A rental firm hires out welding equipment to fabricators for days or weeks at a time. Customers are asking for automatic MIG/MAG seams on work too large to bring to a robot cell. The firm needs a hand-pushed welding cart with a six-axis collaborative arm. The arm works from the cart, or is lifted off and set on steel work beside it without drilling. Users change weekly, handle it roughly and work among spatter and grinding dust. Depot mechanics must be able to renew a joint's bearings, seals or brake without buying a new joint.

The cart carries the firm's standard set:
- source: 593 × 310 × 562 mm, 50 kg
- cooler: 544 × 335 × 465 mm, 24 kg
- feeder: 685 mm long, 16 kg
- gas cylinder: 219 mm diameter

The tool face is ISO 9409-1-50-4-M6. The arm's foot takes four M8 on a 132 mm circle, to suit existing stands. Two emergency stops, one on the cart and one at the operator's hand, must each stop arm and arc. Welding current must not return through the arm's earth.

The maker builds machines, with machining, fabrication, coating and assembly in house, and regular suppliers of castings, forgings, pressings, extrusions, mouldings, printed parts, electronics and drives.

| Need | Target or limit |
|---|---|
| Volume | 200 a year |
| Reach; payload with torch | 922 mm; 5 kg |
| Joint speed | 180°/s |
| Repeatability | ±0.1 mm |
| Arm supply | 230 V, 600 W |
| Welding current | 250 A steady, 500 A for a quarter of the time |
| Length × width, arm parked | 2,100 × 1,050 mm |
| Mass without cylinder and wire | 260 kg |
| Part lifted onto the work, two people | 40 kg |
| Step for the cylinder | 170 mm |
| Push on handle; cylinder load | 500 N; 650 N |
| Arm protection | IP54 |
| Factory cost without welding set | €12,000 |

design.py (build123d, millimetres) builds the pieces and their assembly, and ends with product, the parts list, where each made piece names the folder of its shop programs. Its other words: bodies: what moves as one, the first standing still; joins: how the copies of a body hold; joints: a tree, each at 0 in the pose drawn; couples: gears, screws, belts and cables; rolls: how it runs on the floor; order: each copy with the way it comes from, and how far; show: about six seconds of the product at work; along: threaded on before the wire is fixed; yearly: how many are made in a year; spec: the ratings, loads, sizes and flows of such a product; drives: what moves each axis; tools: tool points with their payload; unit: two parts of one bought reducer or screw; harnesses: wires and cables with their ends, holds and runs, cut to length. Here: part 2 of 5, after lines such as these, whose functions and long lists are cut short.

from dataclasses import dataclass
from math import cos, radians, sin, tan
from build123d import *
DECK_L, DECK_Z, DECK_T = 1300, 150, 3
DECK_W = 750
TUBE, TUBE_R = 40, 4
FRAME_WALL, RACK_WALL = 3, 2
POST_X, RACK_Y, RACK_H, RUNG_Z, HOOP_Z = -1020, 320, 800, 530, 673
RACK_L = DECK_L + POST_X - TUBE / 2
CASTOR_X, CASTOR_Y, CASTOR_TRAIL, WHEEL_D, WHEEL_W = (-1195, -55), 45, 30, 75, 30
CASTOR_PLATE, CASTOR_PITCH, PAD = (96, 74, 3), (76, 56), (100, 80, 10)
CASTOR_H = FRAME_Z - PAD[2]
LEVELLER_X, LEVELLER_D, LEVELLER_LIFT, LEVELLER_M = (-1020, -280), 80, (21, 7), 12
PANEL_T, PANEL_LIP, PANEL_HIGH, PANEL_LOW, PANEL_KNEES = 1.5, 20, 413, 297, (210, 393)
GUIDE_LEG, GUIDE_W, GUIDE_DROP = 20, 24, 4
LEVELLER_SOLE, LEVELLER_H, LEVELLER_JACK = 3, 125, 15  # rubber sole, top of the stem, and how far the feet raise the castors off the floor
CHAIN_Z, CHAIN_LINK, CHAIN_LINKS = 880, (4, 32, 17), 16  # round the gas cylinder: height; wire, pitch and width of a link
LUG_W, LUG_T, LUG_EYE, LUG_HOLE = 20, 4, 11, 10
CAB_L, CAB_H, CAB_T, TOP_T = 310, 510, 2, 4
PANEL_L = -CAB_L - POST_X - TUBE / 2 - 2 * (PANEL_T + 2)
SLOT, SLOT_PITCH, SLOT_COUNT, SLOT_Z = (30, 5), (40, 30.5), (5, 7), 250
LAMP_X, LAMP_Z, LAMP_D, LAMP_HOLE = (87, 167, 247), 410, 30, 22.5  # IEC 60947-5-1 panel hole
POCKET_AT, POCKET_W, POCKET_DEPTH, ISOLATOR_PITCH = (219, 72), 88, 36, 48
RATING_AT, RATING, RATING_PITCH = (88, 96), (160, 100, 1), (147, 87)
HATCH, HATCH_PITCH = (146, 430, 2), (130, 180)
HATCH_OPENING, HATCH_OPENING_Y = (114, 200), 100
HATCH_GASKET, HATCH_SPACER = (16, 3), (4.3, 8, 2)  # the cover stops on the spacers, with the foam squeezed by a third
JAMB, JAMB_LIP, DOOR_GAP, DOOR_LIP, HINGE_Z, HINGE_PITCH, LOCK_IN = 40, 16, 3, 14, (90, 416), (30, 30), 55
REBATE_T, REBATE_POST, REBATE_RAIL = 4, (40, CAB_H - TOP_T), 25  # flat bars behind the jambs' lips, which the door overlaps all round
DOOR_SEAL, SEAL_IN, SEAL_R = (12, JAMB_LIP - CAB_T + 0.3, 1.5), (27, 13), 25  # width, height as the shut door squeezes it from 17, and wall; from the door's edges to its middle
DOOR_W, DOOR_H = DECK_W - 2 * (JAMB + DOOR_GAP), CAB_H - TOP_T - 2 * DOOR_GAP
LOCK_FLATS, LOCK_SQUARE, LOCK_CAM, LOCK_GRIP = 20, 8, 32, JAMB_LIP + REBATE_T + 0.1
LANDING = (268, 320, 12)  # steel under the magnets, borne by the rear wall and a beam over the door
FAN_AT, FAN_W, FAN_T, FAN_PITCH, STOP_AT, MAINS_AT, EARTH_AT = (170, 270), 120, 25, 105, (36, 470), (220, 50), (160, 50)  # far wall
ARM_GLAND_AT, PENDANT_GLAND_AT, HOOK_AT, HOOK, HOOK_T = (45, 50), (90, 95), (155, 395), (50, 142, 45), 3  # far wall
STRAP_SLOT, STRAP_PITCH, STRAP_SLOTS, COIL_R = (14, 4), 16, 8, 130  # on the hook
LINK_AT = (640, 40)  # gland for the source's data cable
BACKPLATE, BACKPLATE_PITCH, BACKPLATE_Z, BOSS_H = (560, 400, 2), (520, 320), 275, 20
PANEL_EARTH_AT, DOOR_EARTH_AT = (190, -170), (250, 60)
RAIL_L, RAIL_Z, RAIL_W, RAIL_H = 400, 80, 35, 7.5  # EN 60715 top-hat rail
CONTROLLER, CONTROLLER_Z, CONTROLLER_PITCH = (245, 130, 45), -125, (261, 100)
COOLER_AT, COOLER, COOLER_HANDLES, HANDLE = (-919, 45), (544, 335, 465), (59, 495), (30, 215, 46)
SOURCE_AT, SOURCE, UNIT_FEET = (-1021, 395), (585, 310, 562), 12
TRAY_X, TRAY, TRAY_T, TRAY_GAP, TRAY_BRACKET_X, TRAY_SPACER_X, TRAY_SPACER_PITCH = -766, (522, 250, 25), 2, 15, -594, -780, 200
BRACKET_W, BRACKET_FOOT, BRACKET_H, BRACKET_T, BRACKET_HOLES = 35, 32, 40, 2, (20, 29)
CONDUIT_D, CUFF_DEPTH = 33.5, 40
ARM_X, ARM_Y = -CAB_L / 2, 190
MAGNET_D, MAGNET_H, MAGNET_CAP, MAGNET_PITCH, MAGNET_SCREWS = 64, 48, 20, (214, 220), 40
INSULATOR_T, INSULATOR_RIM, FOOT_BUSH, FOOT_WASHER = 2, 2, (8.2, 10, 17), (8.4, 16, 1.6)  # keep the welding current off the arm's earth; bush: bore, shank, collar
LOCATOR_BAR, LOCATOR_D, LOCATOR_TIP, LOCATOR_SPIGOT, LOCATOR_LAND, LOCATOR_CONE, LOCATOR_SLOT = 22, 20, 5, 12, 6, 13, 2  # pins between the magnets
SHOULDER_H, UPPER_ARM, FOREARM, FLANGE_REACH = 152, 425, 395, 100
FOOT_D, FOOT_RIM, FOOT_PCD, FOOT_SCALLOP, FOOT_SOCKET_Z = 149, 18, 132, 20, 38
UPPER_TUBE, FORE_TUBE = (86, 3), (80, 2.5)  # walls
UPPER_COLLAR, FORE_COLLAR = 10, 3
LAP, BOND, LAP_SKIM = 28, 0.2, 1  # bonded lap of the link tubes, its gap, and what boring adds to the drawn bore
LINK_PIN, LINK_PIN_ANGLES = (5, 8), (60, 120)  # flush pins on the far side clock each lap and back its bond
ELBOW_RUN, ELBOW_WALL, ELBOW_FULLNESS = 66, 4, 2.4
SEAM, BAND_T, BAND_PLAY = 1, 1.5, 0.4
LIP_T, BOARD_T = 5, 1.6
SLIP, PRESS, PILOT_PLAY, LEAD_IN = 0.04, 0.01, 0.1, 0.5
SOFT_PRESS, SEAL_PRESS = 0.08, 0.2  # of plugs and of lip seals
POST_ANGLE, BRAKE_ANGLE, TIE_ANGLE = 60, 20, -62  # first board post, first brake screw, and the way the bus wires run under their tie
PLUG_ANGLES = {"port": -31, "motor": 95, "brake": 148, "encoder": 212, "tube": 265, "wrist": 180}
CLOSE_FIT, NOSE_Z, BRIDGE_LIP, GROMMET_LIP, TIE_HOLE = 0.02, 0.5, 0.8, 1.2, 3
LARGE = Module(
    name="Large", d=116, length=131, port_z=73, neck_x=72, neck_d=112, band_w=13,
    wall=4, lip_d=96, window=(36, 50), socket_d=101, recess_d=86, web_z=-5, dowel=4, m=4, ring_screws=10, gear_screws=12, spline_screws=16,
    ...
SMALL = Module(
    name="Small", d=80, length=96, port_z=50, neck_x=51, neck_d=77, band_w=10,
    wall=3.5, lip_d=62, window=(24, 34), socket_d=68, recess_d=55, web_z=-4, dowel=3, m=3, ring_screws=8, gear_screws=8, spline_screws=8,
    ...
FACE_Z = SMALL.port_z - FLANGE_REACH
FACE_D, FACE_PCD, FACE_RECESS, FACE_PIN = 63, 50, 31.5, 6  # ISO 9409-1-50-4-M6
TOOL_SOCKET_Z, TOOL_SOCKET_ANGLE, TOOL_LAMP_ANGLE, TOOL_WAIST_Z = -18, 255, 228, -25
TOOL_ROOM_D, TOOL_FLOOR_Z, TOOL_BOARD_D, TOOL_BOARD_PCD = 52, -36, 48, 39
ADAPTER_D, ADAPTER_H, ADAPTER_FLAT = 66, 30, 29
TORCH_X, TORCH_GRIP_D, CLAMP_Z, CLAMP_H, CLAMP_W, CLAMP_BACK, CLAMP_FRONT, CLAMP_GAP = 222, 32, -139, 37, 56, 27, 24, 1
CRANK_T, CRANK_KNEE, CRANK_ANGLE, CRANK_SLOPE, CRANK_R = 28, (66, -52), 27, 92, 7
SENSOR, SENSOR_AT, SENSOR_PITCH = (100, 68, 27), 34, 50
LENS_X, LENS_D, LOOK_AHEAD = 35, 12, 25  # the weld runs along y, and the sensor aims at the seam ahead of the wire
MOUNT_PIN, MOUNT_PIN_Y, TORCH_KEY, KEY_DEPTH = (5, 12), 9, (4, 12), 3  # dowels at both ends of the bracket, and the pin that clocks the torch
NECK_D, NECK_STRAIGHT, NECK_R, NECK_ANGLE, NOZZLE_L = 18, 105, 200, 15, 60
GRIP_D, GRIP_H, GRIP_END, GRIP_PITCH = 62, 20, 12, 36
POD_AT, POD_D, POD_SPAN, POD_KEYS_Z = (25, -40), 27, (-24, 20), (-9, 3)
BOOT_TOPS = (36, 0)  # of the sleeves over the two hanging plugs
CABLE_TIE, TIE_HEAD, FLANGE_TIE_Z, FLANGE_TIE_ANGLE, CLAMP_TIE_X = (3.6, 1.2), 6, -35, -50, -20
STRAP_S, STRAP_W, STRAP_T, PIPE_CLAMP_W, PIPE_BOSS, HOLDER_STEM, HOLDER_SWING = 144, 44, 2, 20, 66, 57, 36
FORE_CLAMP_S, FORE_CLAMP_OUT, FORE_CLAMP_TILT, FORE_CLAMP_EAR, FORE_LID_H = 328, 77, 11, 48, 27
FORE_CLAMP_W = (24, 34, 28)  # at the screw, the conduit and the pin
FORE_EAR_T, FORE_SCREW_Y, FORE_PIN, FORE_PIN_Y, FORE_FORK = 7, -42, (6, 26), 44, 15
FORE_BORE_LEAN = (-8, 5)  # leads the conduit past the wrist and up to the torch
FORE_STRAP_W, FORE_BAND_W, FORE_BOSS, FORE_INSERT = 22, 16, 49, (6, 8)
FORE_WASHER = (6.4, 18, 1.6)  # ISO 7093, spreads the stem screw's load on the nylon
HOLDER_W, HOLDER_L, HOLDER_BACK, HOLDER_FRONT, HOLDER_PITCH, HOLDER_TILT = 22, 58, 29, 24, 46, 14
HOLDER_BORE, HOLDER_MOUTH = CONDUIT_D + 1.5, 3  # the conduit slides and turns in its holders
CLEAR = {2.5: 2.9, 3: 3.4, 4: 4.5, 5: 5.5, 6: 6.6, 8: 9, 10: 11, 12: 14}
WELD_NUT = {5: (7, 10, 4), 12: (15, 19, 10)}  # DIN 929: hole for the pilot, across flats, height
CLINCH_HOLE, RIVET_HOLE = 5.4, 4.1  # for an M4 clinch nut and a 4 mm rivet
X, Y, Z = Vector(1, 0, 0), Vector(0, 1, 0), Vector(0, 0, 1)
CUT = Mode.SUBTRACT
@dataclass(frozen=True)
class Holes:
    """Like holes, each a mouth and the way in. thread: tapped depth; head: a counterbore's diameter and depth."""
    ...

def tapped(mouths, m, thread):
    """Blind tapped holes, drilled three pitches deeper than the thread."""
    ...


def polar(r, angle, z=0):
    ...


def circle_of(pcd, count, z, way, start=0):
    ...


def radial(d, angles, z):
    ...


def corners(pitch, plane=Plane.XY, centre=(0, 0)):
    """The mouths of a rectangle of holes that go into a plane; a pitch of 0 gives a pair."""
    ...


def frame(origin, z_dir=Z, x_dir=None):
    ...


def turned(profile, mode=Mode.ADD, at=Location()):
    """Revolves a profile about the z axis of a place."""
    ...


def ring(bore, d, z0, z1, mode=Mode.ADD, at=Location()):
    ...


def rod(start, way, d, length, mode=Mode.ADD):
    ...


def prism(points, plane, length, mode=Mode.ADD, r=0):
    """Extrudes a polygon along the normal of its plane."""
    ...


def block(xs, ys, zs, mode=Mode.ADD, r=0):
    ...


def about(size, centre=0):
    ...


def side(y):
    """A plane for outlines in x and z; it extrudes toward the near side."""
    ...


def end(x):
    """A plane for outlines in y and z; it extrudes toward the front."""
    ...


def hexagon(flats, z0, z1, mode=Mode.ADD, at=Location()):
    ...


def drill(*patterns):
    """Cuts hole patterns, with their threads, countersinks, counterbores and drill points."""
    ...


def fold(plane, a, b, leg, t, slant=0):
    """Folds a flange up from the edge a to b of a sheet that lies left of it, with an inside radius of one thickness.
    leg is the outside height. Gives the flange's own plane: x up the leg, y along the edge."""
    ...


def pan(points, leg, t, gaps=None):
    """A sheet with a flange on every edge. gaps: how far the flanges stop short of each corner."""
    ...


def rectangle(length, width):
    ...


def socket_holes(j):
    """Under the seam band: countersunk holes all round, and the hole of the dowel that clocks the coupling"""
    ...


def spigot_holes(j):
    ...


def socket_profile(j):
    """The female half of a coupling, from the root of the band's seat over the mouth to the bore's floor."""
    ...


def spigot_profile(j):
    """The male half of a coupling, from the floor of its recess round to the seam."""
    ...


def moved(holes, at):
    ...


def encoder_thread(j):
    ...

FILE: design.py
def make_motor_encoder(j):
    inner, outer = j.encoder_d
    with BuildPart() as track:
        turned([(j.seat_d, j.hub_z, 0.3), (outer, j.hub_z), (outer, j.track_z), (inner + 2, j.track_z), (inner + 2, j.shaft_top + 0.6),
                (j.shaft_bore + 1, j.shaft_top + 0.6), (j.shaft_bore + 1, j.shaft_top), (j.seat_d, j.shaft_top)])
        drill(encoder_thread(j))
    return track.part


def make_output_encoder(j):
    with BuildPart() as track:
        ring(j.tube_bearing[0], j.encoder_d[0], j.shaft_top + 1, j.track_z)
    return track.part


def make_read_board(j):
    with BuildPart() as head:
        with BuildSketch(Plane.XY.offset(j.read_z)):
            Circle(j.encoder_d[1] / 2 + 3)
            with PolarLocations(j.post_pcd / 4, 3, POST_ANGLE):
                SlotCenterToCenter(j.post_pcd / 2, 7)
            with PolarLocations(j.post_pcd / 2, 3, POST_ANGLE):
                Circle(j.small_m / 2 + 0.1, mode=CUT)
            Circle(j.read_bore / 2, mode=CUT)
        extrude(amount=BOARD_T)
    return head.part


def board_notches(j):
    """Angle, depth and width of the notches through which leads come up to the plugs."""
    return [(PLUG_ANGLES[plug], j.board_d / 20, j.board_d / 6) for plug in ("port", "motor", "brake", "encoder")]


def tie_holes(j):
    """Each side of the bus wires, for a cable tie that is closed and cut from the open cap."""
    return [Vector(j.tie_at) + polar(y, TIE_ANGLE + 90) for y in about(j.grommet[0] + TIE_HOLE + 0.4)]


def make_driver_board(j):
    with BuildPart() as board:
        with BuildSketch():
            Circle(j.board_d / 2)
            Circle(j.grommet[1] / 2, mode=CUT)
            for angle, depth, width in board_notches(j):
                with Locations(polar(j.board_d / 2, angle)):
                    RectangleRounded(2 * depth, width, 1.5, rotation=angle, mode=CUT)
            with PolarLocations(j.post_pcd / 2, 3, POST_ANGLE):
                Circle(j.small_m / 2 + 0.1, mode=CUT)
            with Locations(tie_holes(j)):
                Circle(TIE_HOLE / 2, mode=CUT)
        extrude(amount=BOARD_T)
    return board.part


# ================================================================ foot, links and tool flange
FOOT_Z = LARGE.port_z - SHOULDER_H  # the mounting face, in the frame of the first joint
FOOT_SOCKET_R = 61  # spot face of the cable socket
LEDGE_BORE, LEDGE_Z, LEDGE_T, LEDGE_R, FOOT_EARTH_ANGLE = 62, LARGE.floor_z - 10, 7, 36.5, 150  # for the earth screw and a cable tie


def foot_profile():
    return [(FOOT_D - 33, FOOT_Z, 1), (FOOT_D, FOOT_Z, 1), (FOOT_D, FOOT_Z + FOOT_RIM), (LARGE.d, LARGE.floor_z), *socket_profile(LARGE),
            (LARGE.recess_d, LARGE.floor_z), (LARGE.recess_d, LEDGE_Z), (LEDGE_BORE, LEDGE_Z, 1), (LEDGE_BORE, LEDGE_Z - LEDGE_T, 1), (104, LEDGE_Z - LEDGE_T),
            (104, FOOT_Z + FOOT_RIM - 4), (FOOT_D - 33, FOOT_Z + 8)]


def foot_holes():
    return {"bolts": Holes(circle_of(FOOT_PCD, 4, FOOT_Z + FOOT_RIM, -Z, 45), FOOT_BUSH[1] + 0.5, FOOT_RIM),
            "pins": Holes(circle_of(FOOT_PCD, 2, FOOT_Z, Z), 8.1, 10, blind=True),
            "socket": Holes(radial(FOOT_D, [90], FOOT_Z + FOOT_SOCKET_Z), 20, 24, 24, head=(28, FOOT_D / 2 - FOOT_SOCKET_R), fine=1.5),
            "earth": Holes([(polar(LEDGE_R, FOOT_EARTH_ANGLE, LEDGE_Z), -Z)], 4, LEDGE_T, LEDGE_T),
            "tie": Holes([(Vector(x, LEDGE_R, LEDGE_Z), -Z) for x in about(10)], TIE_HOLE, LEDGE_T),
            **socket_holes(LARGE)}


def make_foot():
    with BuildPart() as foot:
        turned(foot_profile())
        with BuildSketch(Plane.XY.offset(FOOT_Z + FOOT_RIM)):
            with PolarLocations(FOOT_PCD / 2 + 11, 4, 45):
                SlotCenterToCenter(20, FOOT_SCALLOP)
        extrude(amount=LARGE.floor_z - FOOT_Z - FOOT_RIM, mode=CUT)
        drill(*foot_holes().values())
    return foot.part


def insulator_outline():
    with BuildSketch() as shape:
        Circle(FOOT_D / 2 + INSULATOR_RIM)
    return shape.sketch


def insulator_holes():
    return {name: Holes([(Vector(p.X, p.Y, INSULATOR_T), -Z) for p, _ in holes.mouths], holes.d, INSULATOR_T) for name, holes in foot_holes().items() if name in ("bolts", "pins")}


def make_foot_insulator():
    """Magnets and arm plate touch the work. This disc, a bush on each bolt and ceramic dowels part the earthed foot from them"""
    with BuildPart() as disc:
        extrude(insulator_outline(), INSULATOR_T)
        drill(*insulator_holes().values())
    return disc.part


def make_insulating_bush():
    (bore, shank, collar), tip = FOOT_BUSH, 0.5 - FOOT_RIM - INSULATOR_T
    with BuildPart() as bush:
        turned([(bore, tip), (shank, tip, 0.3), (shank, 0), (collar, 0), (collar, INSULATOR_T), (bore, INSULATOR_T)])
    return bush.part


def lap_bore(tube):
    return tube[0] - 2 * tube[1] + LAP_SKIM


def link_pin_holes(d, z, turn=0):
    return Holes(radial(d, [a + turn for a in LINK_PIN_ANGLES], z), LINK_PIN[0], 6, reamed=True)


def tube_end_profile(j):
    tube, collar = (UPPER_TUBE, UPPER_COLLAR) if j is LARGE else (FORE_TUBE, FORE_COLLAR)
    d, bore, sleeve = tube[0], tube[0] - 2 * tube[1] - 5, lap_bore(tube) - BOND
    root, tip = (j.band_d, d + 8) if j is LARGE else (d, d)
    return [*spigot_profile(j), (root, -SEAM / 2), (root, 1), (tip, collar), (sleeve, collar), (sleeve, collar + LAP, 1), (bore, collar + LAP, LEAD_IN),
            *([(bore, 1)] if j is LARGE else [(bore, collar + 4), (j.recess_d, 0)])]


def tube_end_holes(j):
    tube, collar, turn = (UPPER_TUBE, UPPER_COLLAR, 0) if j is LARGE else (FORE_TUBE, FORE_COLLAR, 180)
    return {**spigot_holes(j), "pins": link_pin_holes(lap_bore(tube) - BOND, collar + LAP / 2, turn)}


def make_tube_end(j):
    with BuildPart() as tube_end:
        turned(tube_end_profile(j))
        drill(*tube_end_holes(j).values())
    return tube_end.part


UPPER_TUBE_L = UPPER_ARM - 2 * (LARGE.neck_x + SEAM + UPPER_COLLAR)
FORE_TUBE_L = FOREARM - ELBOW_RUN - (SMALL.neck_x + SEAM + FORE_COLLAR)


def link_tube_profile(tube, length):
    """Drawn tube, faced to length and bored for the sleeves."""
    d, bore, seat, depth = tube[0], tube[0] - 2 * tube[1], lap_bore(tube), LAP + 1
    return [(seat, 0, LEAD_IN), (d, 0), (d, length), (seat, length, LEAD_IN), (seat, length - depth), (bore, length - depth), (bore, depth), (seat, depth)]


def link_tube_holes(tube, length):
    return [link_pin_holes(tube[0], z) for z in (LAP / 2, length - LAP / 2)]


def make_upper_tube():
    with BuildPart() as tube:
        turned(link_tube_profile(UPPER_TUBE, UPPER_TUBE_L))
        drill(*link_tube_holes(UPPER_TUBE, UPPER_TUBE_L))
    return tube.part


def make_forearm_tube():
    with BuildPart() as tube:
        turned(link_tube_profile(FORE_TUBE, FORE_TUBE_L))
        drill(*link_tube_holes(FORE_TUBE, FORE_TUBE_L))
    return tube.part


ELBOW_MOUTH = frame((ELBOW_RUN, 0, -LARGE.neck_x - SEAM), X, Y)  # where the forearm tube begins
ELBOW_BORE = FORE_TUBE[0] - 2 * FORE_TUBE[1] - 9
ELBOW_SLEEVE = lap_bore(FORE_TUBE) - BOND
ELBOW_PINS = moved(link_pin_holes(ELBOW_SLEEVE, LAP / 2), ELBOW_MOUTH)


def elbow_bend(wall=0):
    """A loft through circles that fan a quarter turn, from the joint's diameter down to the forearm's."""
    drop, sections = LARGE.floor_z - ELBOW_MOUTH.position.Z, []
    for k in range(9):
        c, s = abs(cos(radians(11.25 * k))), sin(radians(11.25 * k))
        throat = Vector(ELBOW_RUN - (ELBOW_RUN - LARGE.neck_d / 2) * c, 0, LARGE.floor_z - (drop - FORE_TUBE[0] / 2) * s)
        full = (c ** ELBOW_FULLNESS + s ** ELBOW_FULLNESS) ** (-1 / ELBOW_FULLNESS)
        back = Vector(ELBOW_RUN - (ELBOW_RUN + LARGE.neck_d / 2) * c * full, 0, LARGE.floor_z - (drop + FORE_TUBE[0] / 2) * s * full)
        across = throat - back
        with BuildSketch(Plane((throat + back) / 2, across, across.cross(Y))) as section:
            Circle(across.length / 2 - wall)
        sections.append(section.sketch)
    with BuildPart() as bend:
        loft(sections)
    return bend.part


def elbow_room():
    with BuildPart() as room:
        add(elbow_bend(ELBOW_WALL))
        block((-LARGE.d, ELBOW_RUN - 6), about(2 * LARGE.d), (-2 * LARGE.d, LARGE.floor_z - 7), Mode.INTERSECT)
        ring(0, LARGE.recess_d, LARGE.floor_z - 10, LARGE.floor_z + 1)
        ring(0, ELBOW_BORE, -10, LAP + 1, at=ELBOW_MOUTH)
    return room.part


def make_elbow():
    with BuildPart() as elbow:
        add(elbow_bend())
        turned(socket_profile(LARGE))
        turned([(0, -2), (ELBOW_SLEEVE, -2), (ELBOW_SLEEVE, LAP, LEAD_IN), (0, LAP)], at=ELBOW_MOUTH)
        add(elbow_room(), mode=CUT)
        drill(*socket_holes(LARGE).values(), ELBOW_PINS)
    return elbow.part


def tool_flange_profile():
    return [(0, FACE_Z + 6), (FACE_RECESS, FACE_Z + 6), (FACE_RECESS, FACE_Z, LEAD_IN), (FACE_D, FACE_Z, LEAD_IN), (FACE_D, TOOL_WAIST_Z - 7), (SMALL.neck_d, TOOL_WAIST_Z),
            (SMALL.neck_d, SMALL.floor_z), *socket_profile(SMALL), (TOOL_ROOM_D, SMALL.floor_z, LEAD_IN), (TOOL_ROOM_D, TOOL_FLOOR_Z), (0, TOOL_FLOOR_Z)]


def tool_flange_holes():
    wall = (SMALL.neck_d - TOOL_ROOM_D) / 2 + 1
    return {"face": tapped(circle_of(FACE_PCD, 4, FACE_Z, Z, 45), 6, 9),
            "pin": Holes([(polar(FACE_PCD / 2, 90, FACE_Z), Z)], FACE_PIN, 7, blind=True, reamed=True),
            "board": tapped(circle_of(TOOL_BOARD_PCD, 2, TOOL_FLOOR_Z, -Z), 2.5, 7),
            "sockets": Holes(radial(SMALL.neck_d, [TOOL_SOCKET_ANGLE, TOOL_LAMP_ANGLE], TOOL_SOCKET_Z), 8, wall, wall, fine=1),
            **socket_holes(SMALL)}


def make_tool_flange():
    with BuildPart() as flange:
        turned(tool_flange_profile())
        drill(*tool_flange_holes().values())
    return flange.part


def make_tool_board():
    with BuildPart() as board:
        ring(0, TOOL_BOARD_D, 0, BOARD_T)
        drill(Holes(circle_of(TOOL_BOARD_PCD, 2, 0, Z), 2.7, BOARD_T))
    return board.part


def make_panel_socket(m, shank, collar, nose, reach):
    with BuildPart() as socket:
        turned([(0, -shank), (m, -shank, 0.4), (m, 0), (collar, 0), (collar, 3, 0.4), (nose, 3), (nose, reach, 0.4), (0, reach)])
    return socket.part


def make_tool_plug():
    """An angled M8 plug; its cable leaves along x."""
    with BuildPart() as plug:
        turned([(0, 8), (7 - SOFT_PRESS, 8), (7 - SOFT_PRESS, 3), (12, 3), (12, 22, 2), (0, 22)])
        turned([(0, 0), (11, 0), (10, 14), (7, 20), (0, 20)], at=frame((0, 0, 15), X))
    return plug.part


def make_flange_tie():
    """A cable tie round the tool flange; a second one hangs the sensor's spare cable on its head."""
    width, t = CABLE_TIE
    with BuildPart() as strap:
        ring(FACE_D, FACE_D + 2 * t, *about(width))
        block((FACE_D / 2 + t / 2, FACE_D / 2 + t + TIE_HEAD), about(TIE_HEAD), about(TIE_HEAD), r=1)
    return strap.part


# ================================================================ torch mount
ADAPTER_Z = FACE_Z - ADAPTER_H
CRANK_SCREWS_Z = (FACE_Z - 9, FACE_Z - 22)
CLAMP_X = TORCH_X - CLAMP_BACK
CLAMP_SCREWS_Z = (9, CLAMP_H - 9)
SENSOR_SEAT = Pos(CRANK_KNEE[0], 0, CRANK_KNEE[1]) * Rot(0, CRANK_ANGLE, 0) * Pos(SENSOR_AT, 0, 0)
ADAPTER_PINS = [Vector(ADAPTER_FLAT, y, z) for y, z in zip(about(2 * MOUNT_PIN_Y), CRANK_SCREWS_Z)]
CLAMP_PINS = [Vector(CLAMP_BACK, y, z) for y, z in zip(about(2 * MOUNT_PIN_Y), CLAMP_SCREWS_Z)]
JAW = Pos(TORCH_X, 0, CLAMP_Z) * Rot(0, 0, 180)


def mount_pin_holes(spots, way):
    return Holes([(p, way) for p in spots], MOUNT_PIN[0], MOUNT_PIN[1] / 2 + 1.5, blind=True, reamed=True)


def adapter_profile():
    return [(0, ADAPTER_Z), (ADAPTER_D, ADAPTER_Z, LEAD_IN), (ADAPTER_D, FACE_Z, 1), (FACE_RECESS - SLIP, FACE_Z), (FACE_RECESS - SLIP, FACE_Z + 5, LEAD_IN), (0, FACE_Z + 5)]


def adapter_holes():
    return {"face": Holes(circle_of(FACE_PCD, 4, ADAPTER_Z, Z, 45), CLEAR[6], ADAPTER_H, head=(11, 7)),
            "grip": tapped([(Vector(0, y, ADAPTER_Z), Z) for y in about(GRIP_PITCH)], 4, 9),
            "pin": Holes([(polar(FACE_PCD / 2, 90, FACE_Z), -Z)], FACE_PIN + 0.1, 7, blind=True),
            "dowels": mount_pin_holes(ADAPTER_PINS, -X),
            "crank": Holes([(Vector(-ADAPTER_D / 2, 0, z), X) for z in CRANK_SCREWS_Z], CLEAR[6], ADAPTER_D / 2 + ADAPTER_FLAT, head=(11, 8))}


def make_tool_adapter():
    with BuildPart() as adapter:
        turned(adapter_profile())
        block((ADAPTER_FLAT, ADAPTER_D), about(ADAPTER_D), (ADAPTER_Z, FACE_Z), CUT)
        drill(*adapter_holes().values())
    return adapter.part


def crank_outline():
    dip = (CRANK_KNEE[0] + CRANK_SLOPE * cos(radians(CRANK_ANGLE)), CRANK_KNEE[1] - CRANK_SLOPE * sin(radians(CRANK_ANGLE)))
    with BuildSketch() as shape:
        Polygon((ADAPTER_FLAT, ADAPTER_Z + 1), (62, ADAPTER_Z + 1), (162, -123), (174, CLAMP_Z), (CLAMP_X, CLAMP_Z), (CLAMP_X, CLAMP_Z + CLAMP_H), (186, -88), dip, CRANK_KNEE,
                (ADAPTER_FLAT, CRANK_KNEE[1]), align=None)
        fillet(shape.vertices().filter_by_position(Axis.X, ADAPTER_FLAT + 1, 180), CRANK_R)
    return shape.sketch


def crank_holes():
    return {"adapter": tapped([(Vector(ADAPTER_FLAT, 0, z), X) for z in CRANK_SCREWS_Z], 6, 13),
            "clamp": tapped([(Vector(CLAMP_X, 0, CLAMP_Z + z), -X) for z in CLAMP_SCREWS_Z], 5, 12),
            "adapter dowels": mount_pin_holes(ADAPTER_PINS, X),
            "clamp dowels": moved(mount_pin_holes(CLAMP_PINS, X), JAW),
            "sensor": tapped(corners((SENSOR_PITCH, 0), Plane(SENSOR_SEAT)), 4, 10)}


def make_torch_bracket():
    with BuildPart() as crank:
        extrude(side(CRANK_T / 2) * crank_outline(), CRANK_T, dir=-Y)
        drill(*crank_holes().values())
    return crank.part


def jaw_outline(depth, width, bore, corner, gap=CLAMP_GAP):
    """Half of a split clamp: the bore lies about the origin, and the back of the jaw toward +x."""
    with BuildSketch() as shape:
        with Locations((gap / 2, 0)):
            Rectangle(depth - gap / 2, width, align=(Align.MIN, Align.CENTER))
        fillet(shape.vertices().group_by(Axis.X)[-1], corner)
        Circle(bore / 2, mode=CUT)
    return shape.sketch


def jaw_mouths(x, way, pitch, heights):
    return [(Vector(x, y, z), way) for y in sorted(set(about(pitch))) for z in heights]


def torch_clamp_outline():
    return jaw_outline(CLAMP_BACK, CLAMP_W, TORCH_GRIP_D, 6)


def torch_clamp_holes():
    return {"pinch": tapped(jaw_mouths(CLAMP_GAP / 2, X, CLAMP_W - 13, CLAMP_SCREWS_Z), 5, 12),
            "dowels": mount_pin_holes(CLAMP_PINS, -X),
            "key": Holes([(Vector(CLAMP_BACK, 0, CLAMP_H / 2), -X)], TORCH_KEY[0], CLAMP_BACK - TORCH_GRIP_D / 2 + 0.5, reamed=True),
            "crank": Holes(jaw_mouths(TORCH_GRIP_D / 2 - 1, X, 0, CLAMP_SCREWS_Z), CLEAR[5], CLAMP_BACK - TORCH_GRIP_D / 2 + 1, head=(10, 6.5))}


def make_torch_clamp():
    with BuildPart() as clamp:
        extrude(torch_clamp_outline(), CLAMP_H)
        drill(*torch_clamp_holes().values())
    return clamp.part


def torch_cap_outline():
    return jaw_outline(CLAMP_FRONT, CLAMP_W, TORCH_GRIP_D, 10)


def torch_cap_holes():
    return {"pinch": Holes(jaw_mouths(CLAMP_FRONT, -X, CLAMP_W - 13, CLAMP_SCREWS_Z), CLEAR[5], CLAMP_FRONT, head=(10, 9))}


def make_torch_cap():
    with BuildPart() as cap:
        extrude(torch_cap_outline(), CLAMP_H)
        drill(*torch_cap_holes().values())
    return cap.part


NECK_END = Pos(-NECK_R, 0, -NECK_STRAIGHT) * Rot(0, NECK_ANGLE, 0) * Pos(NECK_R, 0, 0)
WIRE_TIP = (Pos(TORCH_X, 0, CLAMP_Z) * NECK_END * Pos(0, 0, -32 - NOZZLE_L)).position
TORCH_TOP, TORCH_D, TORCH_SCREW = 152, 38, (305, CLAMP_H + 7)


def cuff(top):
    return [(CONDUIT_D + 1, top), (CONDUIT_D + 1, top - CUFF_DEPTH), (0, top - CUFF_DEPTH)]


def make_torch():
    """The insulated body and swan neck; the clamp's lower face is at z = 0."""
    with BuildPart() as torch:
        turned([(0, -NECK_STRAIGHT), (NECK_D, -NECK_STRAIGHT), (NECK_D + 3, 0), (TORCH_GRIP_D, 0), (TORCH_GRIP_D, CLAMP_H), (TORCH_D, CLAMP_H), (TORCH_D, 124), (46, 124, 2), (46, TORCH_TOP, 3), *cuff(TORCH_TOP)])
        with BuildSketch(Plane.XY.offset(124)):
            with PolarLocations(24, 12):
                Circle(2.5)
        extrude(amount=TORCH_TOP, mode=CUT)
        with BuildSketch(Plane.XY.offset(-NECK_STRAIGHT)):
            Circle(NECK_D / 2)
        revolve(axis=Axis((-NECK_R, 0, -NECK_STRAIGHT), Y), revolution_arc=NECK_ANGLE)
        turned([(0, 0), (NECK_D, 0), (NECK_D, -8), (27, -16), (27, -32, 1), (0, -32)], at=NECK_END)
        ring(25.5, 28, -24, -22.5, CUT, NECK_END)
        drill(Holes(radial(TORCH_GRIP_D, [180], CLAMP_H / 2), TORCH_KEY[0] + CLOSE_FIT, KEY_DEPTH + 1), Holes(radial(TORCH_D, TORCH_SCREW[:1], TORCH_SCREW[1]), 6, 2))
    return torch.part


def make_torch_screw():
    with BuildPart() as screw:
        turned([(0, 0), (5.6, 0), (5.6, 2, 0.6), (0, 2)])
        hexagon(2, 0.8, 2, CUT)
    return screw.part


def make_nozzle():
    with BuildPart() as nozzle:
        turned([(0, -32), (24, -32), (24, -48), (12, -18 - NOZZLE_L), (9, -18 - NOZZLE_L), (9, -60), (6, -60), (5, -22 - NOZZLE_L), (1.2, -24 - NOZZLE_L), (1.2, -32 - NOZZLE_L), (0, -32 - NOZZLE_L)], at=NECK_END)
    return nozzle.part


SENSOR_HOLES = Holes(corners((SENSOR_PITCH, 0), Plane.XY.offset(SENSOR[2])), CLEAR[4], SENSOR[2], head=(8, 5))


def make_seam_sensor():
    """It straddles the bracket. The laser, on the leading side, throws its stripe across the seam; the camera, 50 behind it, sees the stripe at 9 degrees."""
    length, width, height = SENSOR
    across, seam = about(width), (SENSOR_SEAT.inverse() * Pos(WIRE_TIP + Y * LOOK_AHEAD)).position
    with BuildPart() as sensor:
        block(about(length), across, (0, height))
        chamfer(sensor.edges(), 1.5)
        for x in about(length - 8):  # seams of the end covers
            block(about(0.6, x), across, (height - 0.5, height), CUT)
            for y in across:
                block(about(0.6, x), about(1, y), (0, height), CUT)
        for y in about(2 * LOOK_AHEAD):
            eye = Vector(LENS_X, y, 0)
            ring(0, LENS_D, -7, 7, CUT, frame(eye, seam - eye))  # the window lies back from the spatter
        drill(SENSOR_HOLES)
    return sensor.part


GRIP_HOLES = Holes([(Vector(0, y, -GRIP_H - GRIP_END), Z) for y in about(GRIP_PITCH)], CLEAR[4], GRIP_H + GRIP_END, head=(8, 9))
POD_SOCKETS = [(Vector(6, -49, -9), 15, 20), (Vector(-12, -47, -21), 9, 16)]  # place, diameter, length


def make_teach_grip():
    """The drag-teaching unit, with its egg-shaped key pod and a round sleeve over each plug; its top face is at z = 0."""
    (low, high), r, upright = POD_SPAN, POD_D / 2, Plane(POD_AT, X, -Y)
    with BuildPart() as grip:
        turned([(0, 0), (GRIP_D - 8, 0), (GRIP_D - 8, -GRIP_H), (GRIP_D - 3, -GRIP_H), (GRIP_D - 10, -GRIP_H - GRIP_END), (0, -GRIP_H - GRIP_END)])
        fillet(grip.edges().sort_by(Axis.Z)[0], 3)
        with BuildSketch(upright):
            with BuildLine():
                flank = Spline((4, low), (r - 3, low + 6), (r, low + 22), (r - 3, high - 8), (5, high))
                Polyline(flank @ 1, (0, high), (0, low), flank @ 0)
            make_face()
        revolve(axis=Axis(upright.origin, Z))
        for z in POD_KEYS_Z:
            turned([(0, 0), (9, 0), (9, r + 2.5, 1), (0, r + 2.5)], at=frame((*POD_AT, z), polar(1, -15)))
        root = Vector(*POD_AT) * 0.42 - Z * (GRIP_H + GRIP_END / 2)
        with BuildLine(mode=Mode.PRIVATE) as neck:
            Spline(root, (*POD_AT, low + 9), tangents=(Vector(*POD_AT), Z), tangent_scalars=(1.6, 1.2))
        with BuildSketch(Plane(root, z_dir=Vector(*POD_AT))):
            Circle(4.5)
        sweep(path=neck.line)
        for (spot, d, _), top in zip(POD_SOCKETS, BOOT_TOPS):
            tall = top - spot.Z
            turned([(0, 0), (d - 1, 0), (d + 1, 3), (d + 1, 0.55 * tall), (d - 3, tall, 0.8), (0, tall)], at=Pos(spot))
        web = [Vector(*POD_AT, -3), *(Vector(spot.X, spot.Y, z) for (spot, *_), z in zip(POD_SOCKETS, (-1, -9)))]
        for a, b in zip(web, web[1:]):
            rod(a, b - a, 7, (b - a).length)
        drill(GRIP_HOLES)
    return grip.part


def make_pod_socket(k):
    _, d, length = POD_SOCKETS[k]
    with BuildPart() as socket:
        turned([(0, 0), (d, 0, 1), (d, -length * 0.6, 1), (d - 3, -length * 0.6), (d - 3, -length * 0.7), (d + 3, -length * 0.7), (d + 3, -length), (0, -length)])
    return socket.part


def make_pod_plug(d, length):
    with BuildPart() as plug:
        turned([(0, 0), (d, 0, 1), (d, -length / 2), (d - 2, -length / 2 - 1), (d - 2, -length, 2), (0, -length)])
        with BuildSketch(Plane.XY.offset(-length)):
            with PolarLocations(d / 2 - 0.5, 8):
                Circle(1.2)
        extrude(amount=length / 2 - 2, mode=CUT)
    return plug.part


# ================================================================ conduit holders
FORE_BAND = Rot(FORE_CLAMP_TILT, 0, 0) * Pos(-FORE_CLAMP_OUT, 0, 0)  # the forearm's axis in the frame of its clamp, where the conduit runs along z, x points away from the arm and y down
FORE_BORE = Rot(*FORE_BORE_LEAN, 0)
FORE_STEM = Holes([(-X * (HOLDER_BORE / 2 - 4), -X)], CLEAR[6], FORE_CLAMP_OUT - FORE_BOSS - HOLDER_BORE / 2 + 4, head=(FORE_WASHER[1] + 1, 10.5))

FORE_PINCH = Holes([(Vector(FORE_EAR_T, FORE_SCREW_Y), -X)], CLEAR[5], FORE_EAR_T)


def shape_forearm_clamp():
    """Narrows the clamp toward its screw and its pin, and cuts the way for the conduit, which flares to both mouths."""
    top, middle, bottom = (w / 2 for w in FORE_CLAMP_W)
    with BuildSketch(end(0)) as flanks:
        with BuildLine():
            arcs = [ThreePointArc((-FORE_CLAMP_EAR - 1, s * top), (0, s * middle), (FORE_CLAMP_EAR + 4, s * bottom)) for s in (-1, 1)]
            for k in (0, 1):
                Line(arcs[0] @ k, arcs[1] @ k)
        make_face()
    extrude(flanks.sketch, FORE_CLAMP_OUT, both=True, mode=Mode.INTERSECT)
    plane, r, reach = Plane(FORE_BORE * Location(Plane.XZ)), HOLDER_BORE / 2, middle + HOLDER_MOUTH + 1
    with BuildSketch(plane) as way:
        with BuildLine():
            throat = ThreePointArc((r + HOLDER_MOUTH, -reach), (r, 0), (r + HOLDER_MOUTH, reach))
            Polyline(throat @ 1, (0, reach), (0, -reach), throat @ 0)
        make_face()
    revolve(way.sketch, Axis(plane.origin, plane.y_dir), mode=CUT)


def make_forearm_clamp():
    """One block from the forearm to the conduit. It saddles the band, whose boss keys it, and ends below in a fork for the lid's pin."""
    foot, eye, ear = 30 - FORE_CLAMP_OUT, FORE_PIN[0] + 0.5, FORE_CLAMP_EAR
    with BuildPart() as clamp:
        with BuildSketch() as flank:
            Polygon((0, -ear), (0, ear), (-15, ear), (foot, 33), (foot, -33), (-15, -ear), align=None)
            fillet(flank.vertices().group_by(Axis.X)[1], 20)
            with Locations((0, FORE_PIN_Y)):
                Circle(eye)
        extrude(amount=FORE_CLAMP_W[1], both=True)
        shape_forearm_clamp()
        ring(0, FORE_TUBE[0] + 2 * STRAP_T + 3, *about(2 * ear), CUT, FORE_BAND)
        prism(rectangle(20.6, FORE_BAND_W + 0.6), Plane(FORE_BAND * Location(end(0))), FORE_BOSS, CUT)
        block((-12, eye), (FORE_PIN_Y - 16, ear + eye), about(FORE_FORK), CUT)
        ring(0, FORE_PIN[0] - SOFT_PRESS / 2, *about(ear), CUT, Pos(0, FORE_PIN_Y))
        drill(FORE_STEM, Holes([(Y * FORE_SCREW_Y, -X)], FORE_INSERT[0], FORE_INSERT[1] + 3))
    return clamp.part


def make_forearm_clamp_lid():
    """Its tongue tucks in behind the pin, it swings shut over the conduit, and one screw holds it."""
    ear, heel, behind = FORE_CLAMP_EAR, FORE_PIN_Y - FORE_PIN[0] - 1, -FORE_PIN[0] / 2 - 0.1
    with BuildPart() as lid:
        with BuildSketch():
            with BuildLine():
                arch = ThreePointArc((FORE_EAR_T, FORE_SCREW_Y + 6), (FORE_LID_H, 0), (FORE_EAR_T, heel))
                Polyline(arch @ 1, (0, heel), (0, -ear), (FORE_EAR_T, -ear), arch @ 0)
            make_face()
        extrude(amount=FORE_CLAMP_W[1], both=True)
        shape_forearm_clamp()
        tongue = [(4, heel - 6), (4, heel + 2), (behind, heel + 2), (behind, ear), (behind - 5, ear), (behind - 5, heel - 6)]
        prism(tongue, Plane.XY.offset(0.3 - FORE_FORK / 2), FORE_FORK - 0.6, r=1.5)
        drill(FORE_PINCH)
    return lid.part


def flare_mouths():
    wide = HOLDER_BORE + 2 * HOLDER_MOUTH
    turned([(0, 0), (wide, 0), (HOLDER_BORE, HOLDER_MOUTH), (HOLDER_BORE, HOLDER_W - HOLDER_MOUTH), (wide, HOLDER_W), (0, HOLDER_W)], CUT)


def saddle_outline():
    return jaw_outline(HOLDER_BACK, HOLDER_L, HOLDER_BORE, 9, 0)


def saddle_holes():
    return {"pinch": tapped(jaw_mouths(0, X, HOLDER_PITCH, [HOLDER_W / 2]), 4, 12),
            "stem": Holes(jaw_mouths(HOLDER_BORE / 2 - 1, X, 0, [HOLDER_W / 2]), CLEAR[6], HOLDER_BACK - HOLDER_BORE / 2 + 1, head=(11, 7.5))}


def make_conduit_saddle():
    with BuildPart() as saddle:
        extrude(saddle_outline(), HOLDER_W)
        flare_mouths()
        drill(*saddle_holes().values())
    return saddle.part


def conduit_cap_outline():
    return jaw_outline(HOLDER_FRONT, HOLDER_L, HOLDER_BORE, 9, 0)


def conduit_cap_holes():
    return {"pinch": Holes(jaw_mouths(HOLDER_FRONT, -X, HOLDER_PITCH, [HOLDER_W / 2]), CLEAR[4], HOLDER_FRONT, head=(8, 14))}


def make_conduit_cap():
    with BuildPart() as cap:
        extrude(conduit_cap_outline(), HOLDER_W)
        flare_mouths()
        drill(*conduit_cap_holes().values())
    return cap.part


def boss_thread(boss, width, depth):
    return Holes([(Vector(boss, 0, width / 2), -X)], 6, depth, depth)


PIPE_CLAMP_THREAD, FORE_BAND_THREAD = boss_thread(PIPE_BOSS, PIPE_CLAMP_W, 14), boss_thread(FORE_BOSS, FORE_BAND_W, 7.5)


def make_pipe_clamp():
    """A T-bolt band clamp with a tapped boss."""
    bore = UPPER_TUBE[0] + 2 * STRAP_T
    bolt = Vector(-bore / 2 - 8, 0, PIPE_CLAMP_W / 2)
    with BuildPart() as clamp:
        ring(0, bore + 2.4, 0, PIPE_CLAMP_W)
        block((0, PIPE_BOSS), about(20), (0, PIPE_CLAMP_W), r=2)
        for y in about(30):
            rod((bolt.X + 2, y, 0), Z, 17, PIPE_CLAMP_W)
        rod(bolt + Y * 26, -Y, 6, 62)
        hexagon(12, 22, 32, at=frame(bolt, -Y))
        ring(0, bore, 0, PIPE_CLAMP_W, CUT)
        drill(PIPE_CLAMP_THREAD)
    return clamp.part


def make_forearm_band():
    """A worm-drive band clamp with a tapped boss; the worm lies on the far side"""
    bore = FORE_TUBE[0] + 2 * STRAP_T
    worm = frame((-bore / 2 - 5, 0, FORE_BAND_W / 2), -Y)
    with BuildPart() as band:
        ring(0, bore + 2, 0, FORE_BAND_W)
        block((0, FORE_BOSS), about(20), (0, FORE_BAND_W), r=2)
        turned([(0, -11), (11, -11, 1), (11, 11, 1), (0, 11)], at=worm)
        hexagon(7, 11, 16, at=worm)
        ring(0, bore, 0, FORE_BAND_W, CUT)
        drill(FORE_BAND_THREAD)
    return band.part


# ================================================================ trolley
@dataclass(frozen=True)
class Stick:
    """A length of square tube along x, measured on its axis; a mitre leaves its short side toward +y."""
    length: float
    wall: float
    start: float = 0
    finish: float = 0


STICKS = {
    "Side rail": Stick(DECK_L - TUBE, FRAME_WALL, 45, -45),
    "End rail": Stick(DECK_W - TUBE, FRAME_WALL, 45, -45),
    "Cross tube": Stick(DECK_W - 2 * TUBE, FRAME_WALL),
    "Rack post": Stick(RACK_H - TUBE / 2, RACK_WALL, 0, -45),
    "Push bar": Stick(RACK_Y - TUBE / 2, RACK_WALL, 45, -45),
    "Rack bar": Stick(RACK_L - TUBE / 2, RACK_WALL, 45),
    "Cross rung": Stick(RACK_Y - 1.5 * TUBE, RACK_WALL),
    "Rack rung": Stick(RACK_L - TUBE, RACK_WALL),
    "Hoop rail": Stick(DECK_W - RACK_Y - TUBE, RACK_WALL, 0, -45),
    "Hoop post": Stick(HOOP_Z + TUBE / 2 - DECK_Z, RACK_WALL),
    "Cabinet beam": Stick(DECK_W - 2 * CAB_T, FRAME_WALL),
}
LEVELLER_HOLES = Holes([(Vector(x + DECK_L - TUBE / 2, 0, TUBE / 2), -Z) for x in LEVELLER_X], WELD_NUT[LEVELLER_M][0], TUBE)


def make_stick(name):
    stick = STICKS[name]
    a, b = (TUBE * tan(radians(angle)) for angle in (stick.start, stick.finish))
    with BuildPart() as tube:
        with BuildSketch(end(-TUBE)):
            RectangleRounded(TUBE, TUBE, TUBE_R)
            RectangleRounded(TUBE - 2 * stick.wall, TUBE - 2 * stick.wall, TUBE_R - stick.wall, mode=CUT)
        extrude(amount=stick.length + 2 * TUBE)
        prism([(-a, -TUBE), (stick.length - b, -TUBE), (stick.length + b, TUBE), (a, TUBE)], Plane.XY.offset(-TUBE), 2 * TUBE, Mode.INTERSECT)
        if name == "Side rail":
            drill(LEVELLER_HOLES)
    return tube.part


def make_tube_plug():
    shank, rib = about(TUBE - 2 * RACK_WALL - 2), about(TUBE - 2 * RACK_WALL + SOFT_PRESS)  # the ribs are 1 wider, and drawn as the tube bends them back
    with BuildPart() as plug:
        block(about(TUBE), about(TUBE), (0, 4), r=TUBE_R)
        block(shank, shank, (-12, 0), r=1)
        for z in (-4, -7, -10):
            block(rib, rib, (z, z + 0.8), r=TUBE_R - RACK_WALL)
        block(about(TUBE - 9), about(TUBE - 9), (-12, 0), CUT)
    return plug.part


def make_chain_lug():
    with BuildPart() as lug:
        block((0, LUG_EYE), about(LUG_W), (0, LUG_T))
        rod(X * LUG_EYE, Z, LUG_W, LUG_T)
        drill(Holes([(X * LUG_EYE, Z)], LUG_HOLE, LUG_T))
    return lug.part


def make_chain():
    """Hangs from the inside of its first link; the first and the last are quick links"""
    wire, pitch, width = CHAIN_LINK
    with BuildPart() as link:
        with BuildSketch(Plane.YZ, mode=Mode.PRIVATE) as oval:
            SlotOverall(pitch + wire, width - wire, rotation=90)
        with BuildSketch():
            with Locations((0, (width - wire) / 2)):
                Circle(wire / 2)
        sweep(path=oval.sketch.wire())
    with BuildPart() as chain:
        for k in range(CHAIN_LINKS):
            add(Pos(0, 0, -pitch / 2 - k * (pitch + 0.5)) * Rot(0, 0, 90 * k) * link.part)
    return chain.part


COOLER_Y, SOURCE_Y, SOURCE_BEZEL = COOLER_AT[1] + COOLER[1] / 2, SOURCE_AT[1] + SOURCE[1] / 2, 8
DECK_BRACKETS = [frame((COOLER_AT[0], COOLER_Y, 0), Z, -X), frame((COOLER_AT[0] + COOLER[0], COOLER_Y, 0), Z, X),
                 frame((SOURCE_AT[0] - SOURCE_BEZEL, SOURCE_Y, 0), Z, -X), frame((SOURCE_AT[0] + SOURCE[0], SOURCE_Y, 0), Z, X)]
DECK_HOLES = Holes([((at * Pos(BRACKET_HOLES[0], 0, DECK_T)).position, -Z) for at in DECK_BRACKETS], WELD_NUT[5][0], DECK_T)


def make_deck():
    with BuildPart() as deck:
        block((-DECK_L, 0), (0, DECK_W), (0, DECK_T), r=TUBE_R)
        drill(DECK_HOLES)
    return deck.part


PAD_HOLES = Holes(corners(CASTOR_PITCH, Plane.XY.offset(PAD[2])), 8, PAD[2], PAD[2])


def make_castor_pad():
    with BuildPart() as pad:
        block(about(PAD[0]), about(PAD[1]), (0, PAD[2]), r=5)
        drill(PAD_HOLES)
    return pad.part


def make_castor_plate():
    with BuildPart() as plate:
        block(about(CASTOR_PLATE[0]), about(CASTOR_PLATE[1]), (CASTOR_H - CASTOR_PLATE[2], CASTOR_H), r=7)
        turned([(0, CASTOR_H - 1), (56, CASTOR_H - 1), (56, CASTOR_H - 9, 2), (14, CASTOR_H - 9), (14, CASTOR_H - 14.2), (30, CASTOR_H - 14.2), (30, CASTOR_H - 17), (0, CASTOR_H - 17)])
        drill(Holes(corners(CASTOR_PITCH, Plane.XY.offset(CASTOR_H)), CLEAR[8], CASTOR_PLATE[2]))
    return plate.part


def make_castor_fork():
    crown, axle, outside = CASTOR_H - 9.1, Vector(CASTOR_TRAIL, 0, WHEEL_D / 2), WHEEL_W / 2 + 5
    with BuildPart() as fork:
        prism([(-30, crown), (-26, crown - 12), (axle.X - 9, axle.Z - 11), (axle.X + 11, axle.Z - 11), (32, crown)], side(outside), 2 * outside, r=4)
        block((-40, 60), about(WHEEL_W + 4.4), (0, crown - 5), CUT)
        ring(0, 58, crown - 5, crown)
        ring(0, 14.1, crown - 6, crown, CUT)
        rod(axle + Y * (outside + 9), -Y, 8, 2 * outside + 18)
        for way in (Y, -Y):
            hexagon(13, outside, outside + 6.5, at=frame(axle, way))
        pedal = [(20, crown - 2), (20, crown - 6), (44, crown - 6), (70, 66), (90, 66), (90, 70), (71, 70), (45, crown - 2)]
        prism(pedal, side(WHEEL_W / 2), WHEEL_W)  # the brake's, released: it stands clear of the wheel
    return fork.part


def make_castor_wheel():
    half = [(8.1, WHEEL_W / 2 + 2), (22, WHEEL_W / 2 + 2), (26, WHEEL_W / 2 - 3), (52, WHEEL_W / 2 - 3), (56, WHEEL_W / 2), (WHEEL_D, WHEEL_W / 2)]
    with BuildPart() as wheel:
        turned(half + [(d, -z) for d, z in reversed(half)])
        fillet(wheel.edges().filter_by(GeomType.CIRCLE).group_by(SortBy.RADIUS)[-1], 7)
    return wheel.part


def make_leveller_pad():
    with BuildPart() as pad:
        turned([(0, LEVELLER_SOLE), (LEVELLER_D, LEVELLER_SOLE, 1), (LEVELLER_D, 12), (LEVELLER_D - 14, 22), (32, 37), (LEVELLER_M, 37), (LEVELLER_M, 20), (0, 20)])
    return pad.part


def make_leveller_stem():
    with BuildPart() as stem:
        turned([(0, 20), (LEVELLER_M, 20), (LEVELLER_M, LEVELLER_H, 1), (0, LEVELLER_H)])
        hexagon(19, 37, 45)
    return stem.part


def make_panel_guide(height):
    """The channel in which a side panel stands: its web on z = 0, its length along y."""
    web = GUIDE_W / 2 - 2 * PANEL_T
    with BuildPart() as guide:
        block((-web, web), (0, height - GUIDE_DROP), (0, PANEL_T))
        fold(Plane.XY, (web, 0), (web, height - GUIDE_DROP), GUIDE_LEG, PANEL_T, slant=GUIDE_LEG)
        fold(Plane.XY, (-web, height - GUIDE_DROP), (-web, 0), GUIDE_LEG, PANEL_T, slant=-GUIDE_LEG)
    return guide.part


def make_side_panel(hand):
    """The outer face lies on z = 0; x runs from the high end, toward +x for a hand of 1."""
    inset = 2 * PANEL_T
    face = [(inset, inset), (PANEL_L - inset, inset), (PANEL_L - inset, PANEL_LOW - inset), (PANEL_KNEES[1], PANEL_LOW - inset), (PANEL_KNEES[0], PANEL_HIGH - inset), (inset, PANEL_HIGH - inset)]
    with BuildPart() as panel:
        pan(face, PANEL_LIP, PANEL_T, [0.5, 0.5, 0.5, 7, 1, 0.5])
        if hand < 0:
            mirror(about=Plane.YZ, mode=Mode.REPLACE)
    return panel.part


def make_bracket():
    with BuildPart() as bracket:
        block((2 * BRACKET_T, BRACKET_FOOT), about(BRACKET_W), (0, BRACKET_T))
        fold(Plane.XY, (2 * BRACKET_T, BRACKET_W / 2), (2 * BRACKET_T, -BRACKET_W / 2), BRACKET_H, BRACKET_T)
        drill(Holes([(Vector(BRACKET_HOLES[0], 0, 0), Z), (Vector(0, 0, BRACKET_HOLES[1]), X)], 6, BRACKET_T))
    return bracket.part


def make_feeder_tray():
    with BuildPart() as tray:
        pan(rectangle(TRAY[0] - 4 * TRAY_T, TRAY[1] - 4 * TRAY_T), TRAY[2], TRAY_T)
        drill(Holes(corners((0, TRAY_SPACER_PITCH), Plane.XY.offset(TRAY_T), (TRAY_SPACER_X - TRAY_X, 0)), CLEAR[10], TRAY_T),
              Holes([(Vector(TRAY_BRACKET_X - TRAY_X, -TRAY[1] / 2, BRACKET_HOLES[1] - TRAY_GAP), Y)], 6, TRAY[1]))
    return tray.part


def make_tray_spacer():
    with BuildPart() as spacer:
        ring(CLEAR[10], 36, 0, TRAY_GAP)
    return spacer.part


# ================================================================ cabinet
NEAR_WALL = Plane.XZ
FAR_WALL = Plane((0, DECK_W, 0), -X, Y)  # its x runs toward the rear


def far(spot):
    return -spot[0], spot[1]


def shell_holes():
    return {"rating": Holes(corners(RATING_PITCH, NEAR_WALL, RATING_AT), RIVET_HOLE, CAB_T),
            "hinges": Holes([m for z in HINGE_Z for m in corners((0, HINGE_PITCH[1]), end(CAB_L), (DECK_W - JAMB - DOOR_GAP / 2 + HINGE_PITCH[0] / 2, z))], CLINCH_HOLE, CAB_T)}


def make_cabinet_shell():
    """One sheet: the rear wall, both side walls, and the door's jambs with their lips."""
    height, bend, rear = CAB_H - TOP_T, 2 * CAB_T, Plane.YZ
    with BuildPart() as shell:
        block((0, CAB_T), (bend, DECK_W - bend), (0, height))
        for a, b in (((bend, height), (bend, 0)), ((DECK_W - bend, 0), (DECK_W - bend, height))):
            wall = fold(rear, a, b, CAB_L - bend, CAB_T)
            jamb = fold(wall, (CAB_L - 2 * bend, 0), (CAB_L - 2 * bend, height), JAMB - bend, CAB_T)
            fold(jamb, (JAMB - 2 * bend, 0), (JAMB - 2 * bend, height), JAMB_LIP, CAB_T)
        with BuildSketch(NEAR_WALL):
            with Locations((CAB_L / 2, SLOT_Z)):
                with GridLocations(*SLOT_PITCH, *SLOT_COUNT):
                    SlotOverall(*SLOT)
            with Locations([(x, LAMP_Z) for x in LAMP_X]):
                Circle(LAMP_HOLE / 2)
            with Locations(POCKET_AT):
                RectangleRounded(POCKET_W, POCKET_W, 1)
        extrude(amount=-CAB_T, mode=CUT)
        with BuildSketch(FAR_WALL):
            with Locations(far(FAN_AT)):
                with GridLocations(34, 12, 3, 8):
                    SlotOverall(*SLOT)
                with GridLocations(FAN_PITCH, FAN_PITCH, 2, 2):
                    Circle(CLEAR[4] / 2)
            for spot, d in ((STOP_AT, LAMP_HOLE), (MAINS_AT, 16.5), (PENDANT_GLAND_AT, 16.5), (ARM_GLAND_AT, 20.5), (EARTH_AT, CLEAR[5])):
                with Locations(far(spot)):
                    Circle(d / 2)
        extrude(amount=-CAB_T, mode=CUT)
        drill(Holes([(Vector(0, *LINK_AT), X)], 16.5, CAB_T), *shell_holes().values())
    return shell.part


HATCH_MOUTHS = [m for y in (-HATCH_PITCH[1], 0, HATCH_PITCH[1]) for m in corners((HATCH_PITCH[0], 0), centre=(0, y))]
TOP_HOLES = Holes([(p + Z * TOP_T, way) for p, way in HATCH_MOUTHS], 4, TOP_T, TOP_T)
LOCATOR_HOLES = Holes(corners((MAGNET_PITCH[0], 0), Plane.XY.offset(TOP_T), (0, ARM_Y - DECK_W / 2)), LOCATOR_SPIGOT + 0.2, TOP_T)


def make_cabinet_top():
    with BuildPart() as top:
        with BuildSketch():
            RectangleRounded(CAB_L, DECK_W, 2 * CAB_T)
            with Locations((0, HATCH_OPENING_Y)):
                RectangleRounded(*HATCH_OPENING, 8, mode=CUT)
        extrude(amount=TOP_T)
        drill(TOP_HOLES, LOCATOR_HOLES)
    return top.part


def make_hatch_cover():
    with BuildPart() as cover:
        block(about(HATCH[0]), about(HATCH[1]), (0, HATCH[2]), r=3)
        drill(Holes([(p, Z) for p, _ in HATCH_MOUTHS], CLEAR[4], HATCH[2]))
    return cover.part


def make_hatch_gasket():
    width, t = HATCH_GASKET
    with BuildPart() as gasket:
        block(about(HATCH[0]), about(HATCH[1]), (0, t), r=3)
        block(about(HATCH[0] - 2 * width), about(HATCH[1] - 2 * width), (0, t), CUT, 8)
        drill(Holes([(p, Z) for p, _ in HATCH_MOUTHS], HATCH_SPACER[1], t))
    return gasket.part


def make_rebate_bar(width, length):
    with BuildPart() as bar:
        block(about(REBATE_T), about(width), (0, length))
    return bar.part


def make_door_seal():
    """A hollow D section, stuck round the inside of the door"""
    (width, height, wall), length, high = DOOR_SEAL, DOOR_W - 2 * SEAL_IN[0], DOOR_H - 2 * SEAL_IN[1]
    with BuildPart() as seal:
        with BuildSketch(mode=Mode.PRIVATE) as course:
            RectangleRounded(length, high, SEAL_R)
        with BuildSketch(Plane.XZ) as section:
            with Locations((length / 2, height / 2)):
                Rectangle(width, height)
                fillet(section.vertices().group_by(Axis.Y)[-1], width / 2 - 1)
                SlotOverall(height - 2 * wall, width - 2 * wall, rotation=90, mode=CUT)
        sweep(path=course.sketch.wire())
        block(about(0.1), (-high, 0), (0, height), CUT)  # its ends butt at the bottom
    return seal.part


def make_landing_plate():
    with BuildPart() as plate:
        block(about(LANDING[0]), about(LANDING[1]), (0, LANDING[2]), r=6)
        drill(Holes(corners((HATCH_PITCH[0], 0), Plane.XY.offset(LANDING[2]), (0, DECK_W / 2 - HATCH_PITCH[1] - ARM_Y)), 14, LANDING[2]))  # room for two hatch screws
    return plate.part


DOOR_STOP = (60, 8, JAMB_LIP - DOOR_LIP)  # on the sill; it keeps the seal from being crushed


def make_door_stop():
    with BuildPart() as stop:
        block(about(DOOR_STOP[0]), (0, DOOR_STOP[1]), (0, DOOR_STOP[2]), r=1.5)
    return stop.part


def make_cable_hook():
    """Carries the spare turns of the arm's and the button box's cables"""
    width, reach, leg = HOOK
    (left, right), near, away = about(width), 2 * HOOK_T, reach - 2 * HOOK_T
    with BuildPart() as hook:
        block((left, right), (near, away), (0, HOOK_T))
        fold(Plane.XY, (left, near), (right, near), leg, HOOK_T)
        fold(Plane.XY, (right, away), (left, away), leg, HOOK_T)
        with BuildSketch():
            with Locations((0, reach / 2)):
                with GridLocations(1, STRAP_PITCH, 1, STRAP_SLOTS):
                    SlotOverall(*STRAP_SLOT)
        extrude(amount=HOOK_T, mode=CUT)
    return hook.part


def make_isolator_pocket():
    with BuildPart() as pocket:
        pan(rectangle(POCKET_W - 2 * PANEL_T, POCKET_W - 2 * PANEL_T), POCKET_DEPTH, PANEL_T)
        drill(Holes(corners((ISOLATOR_PITCH, ISOLATOR_PITCH), Plane.XY.offset(PANEL_T)), CLEAR[4], PANEL_T), Holes([(Vector(), Z)], 12, PANEL_T))
    return pocket.part


def make_rating_plate():
    with BuildPart() as plate:
        block(about(RATING[0]), about(RATING[1]), (0, RATING[2]), r=2)
        drill(Holes(corners(RATING_PITCH, Plane.XY.offset(RATING[2])), RIVET_HOLE, RATING[2]))
    return plate.part


DOOR_HOLES = Holes([(Vector((DOOR_W + DOOR_GAP - HINGE_PITCH[0]) / 2, z - (CAB_H - TOP_T) / 2 + dz, 0), Z) for z in HINGE_Z for dz in about(HINGE_PITCH[1])], CLINCH_HOLE, CAB_T)


def make_door():
    with BuildPart() as door:
        pan(rectangle(DOOR_W - 4 * CAB_T, DOOR_H - 4 * CAB_T), DOOR_LIP, CAB_T)
        with BuildSketch():  # two flats keep the lock from turning
            with Locations((LOCK_IN - DOOR_W / 2, 0)):
                Circle(LAMP_HOLE / 2)
                Rectangle(LAMP_D, LOCK_FLATS + 0.3, mode=Mode.INTERSECT)
        extrude(amount=CAB_T, mode=CUT)
        drill(DOOR_HOLES, Holes([(Vector(DOOR_EARTH_AT), Z)], 5, CAB_T))
    return door.part


HINGE_AXIS = 5.2


def make_hinge_leaf(hand):
    """The jamb's leaf (hand 1) carries the outer knuckles and the pin, the door's leaf the middle knuckle."""
    knuckles = [(-25, -10.1), (10.1, 25)] if hand > 0 else [(-10, 10)]
    with BuildPart() as leaf:
        block((0, 3), sorted((6 * hand, 24 * hand)), about(50))
        for span in knuckles:
            block((0, 3), sorted((0, 7 * hand)), span)
            ring(0, 10, *span, at=Pos(HINGE_AXIS, 0))
        ring(0, 5 if hand > 0 else 5.1, -25, 25, Mode.ADD if hand > 0 else CUT, Pos(HINGE_AXIS, 0))
        drill(Holes(corners((0, HINGE_PITCH[1]), end(3), (hand * HINGE_PITCH[0] / 2, 0)), CLEAR[4], 3))
    return leaf.part


def make_lock_housing():
    with BuildPart() as housing:
        turned([(16.1, -5), (28, -5, 2), (28, 0), (22, 0), (22, LOCK_GRIP - 0.1), (12.1, LOCK_GRIP - 0.1), (12.1, -0.5), (16.1, -0.5)])
        for y in about(LOCK_FLATS + 4):
            block(about(22), about(4, y), (0, LOCK_GRIP), CUT)
    return housing.part


LOCK_THREAD = Holes([(Z * (LOCK_GRIP + 3.8), -Z)], 6, 10, 10)


def make_lock_insert():
    with BuildPart() as insert:
        turned([(0, -4.8), (16, -4.8), (16, -0.6), (12, -0.6), (12, LOCK_GRIP), (0, LOCK_GRIP)])
        block(about(LOCK_SQUARE), about(LOCK_SQUARE), (LOCK_GRIP, LOCK_GRIP + 3.8))
        block(about(16), about(2), (-5, -2.3), CUT)
        drill(LOCK_THREAD)
    return insert.part


def make_lock_cam():
    with BuildPart() as cam:
        block((-LOCK_CAM, 10), about(19), (LOCK_GRIP, LOCK_GRIP + 4), r=6)
        block(about(LOCK_SQUARE + 0.1), about(LOCK_SQUARE + 0.1), (LOCK_GRIP, LOCK_GRIP + 4), CUT)
    return cam.part


BOSS_THREAD = Holes([(Z * BOSS_H, -Z)], 6, 15, 15)


def make_weld_boss():
    with BuildPart() as boss:
        ring(0, 12, 0, BOSS_H)
        drill(BOSS_THREAD)
    return boss.part


def backplate_holes():
    face = Plane.XY.offset(BACKPLATE[2])
    return {"rail": Holes(corners((RAIL_L - 20, 0), face, (0, RAIL_Z)) + corners((0, 0), face, (0, RAIL_Z)), CLINCH_HOLE, BACKPLATE[2]),
            "controller": Holes(corners(CONTROLLER_PITCH, face, (0, CONTROLLER_Z)), CLINCH_HOLE, BACKPLATE[2])}
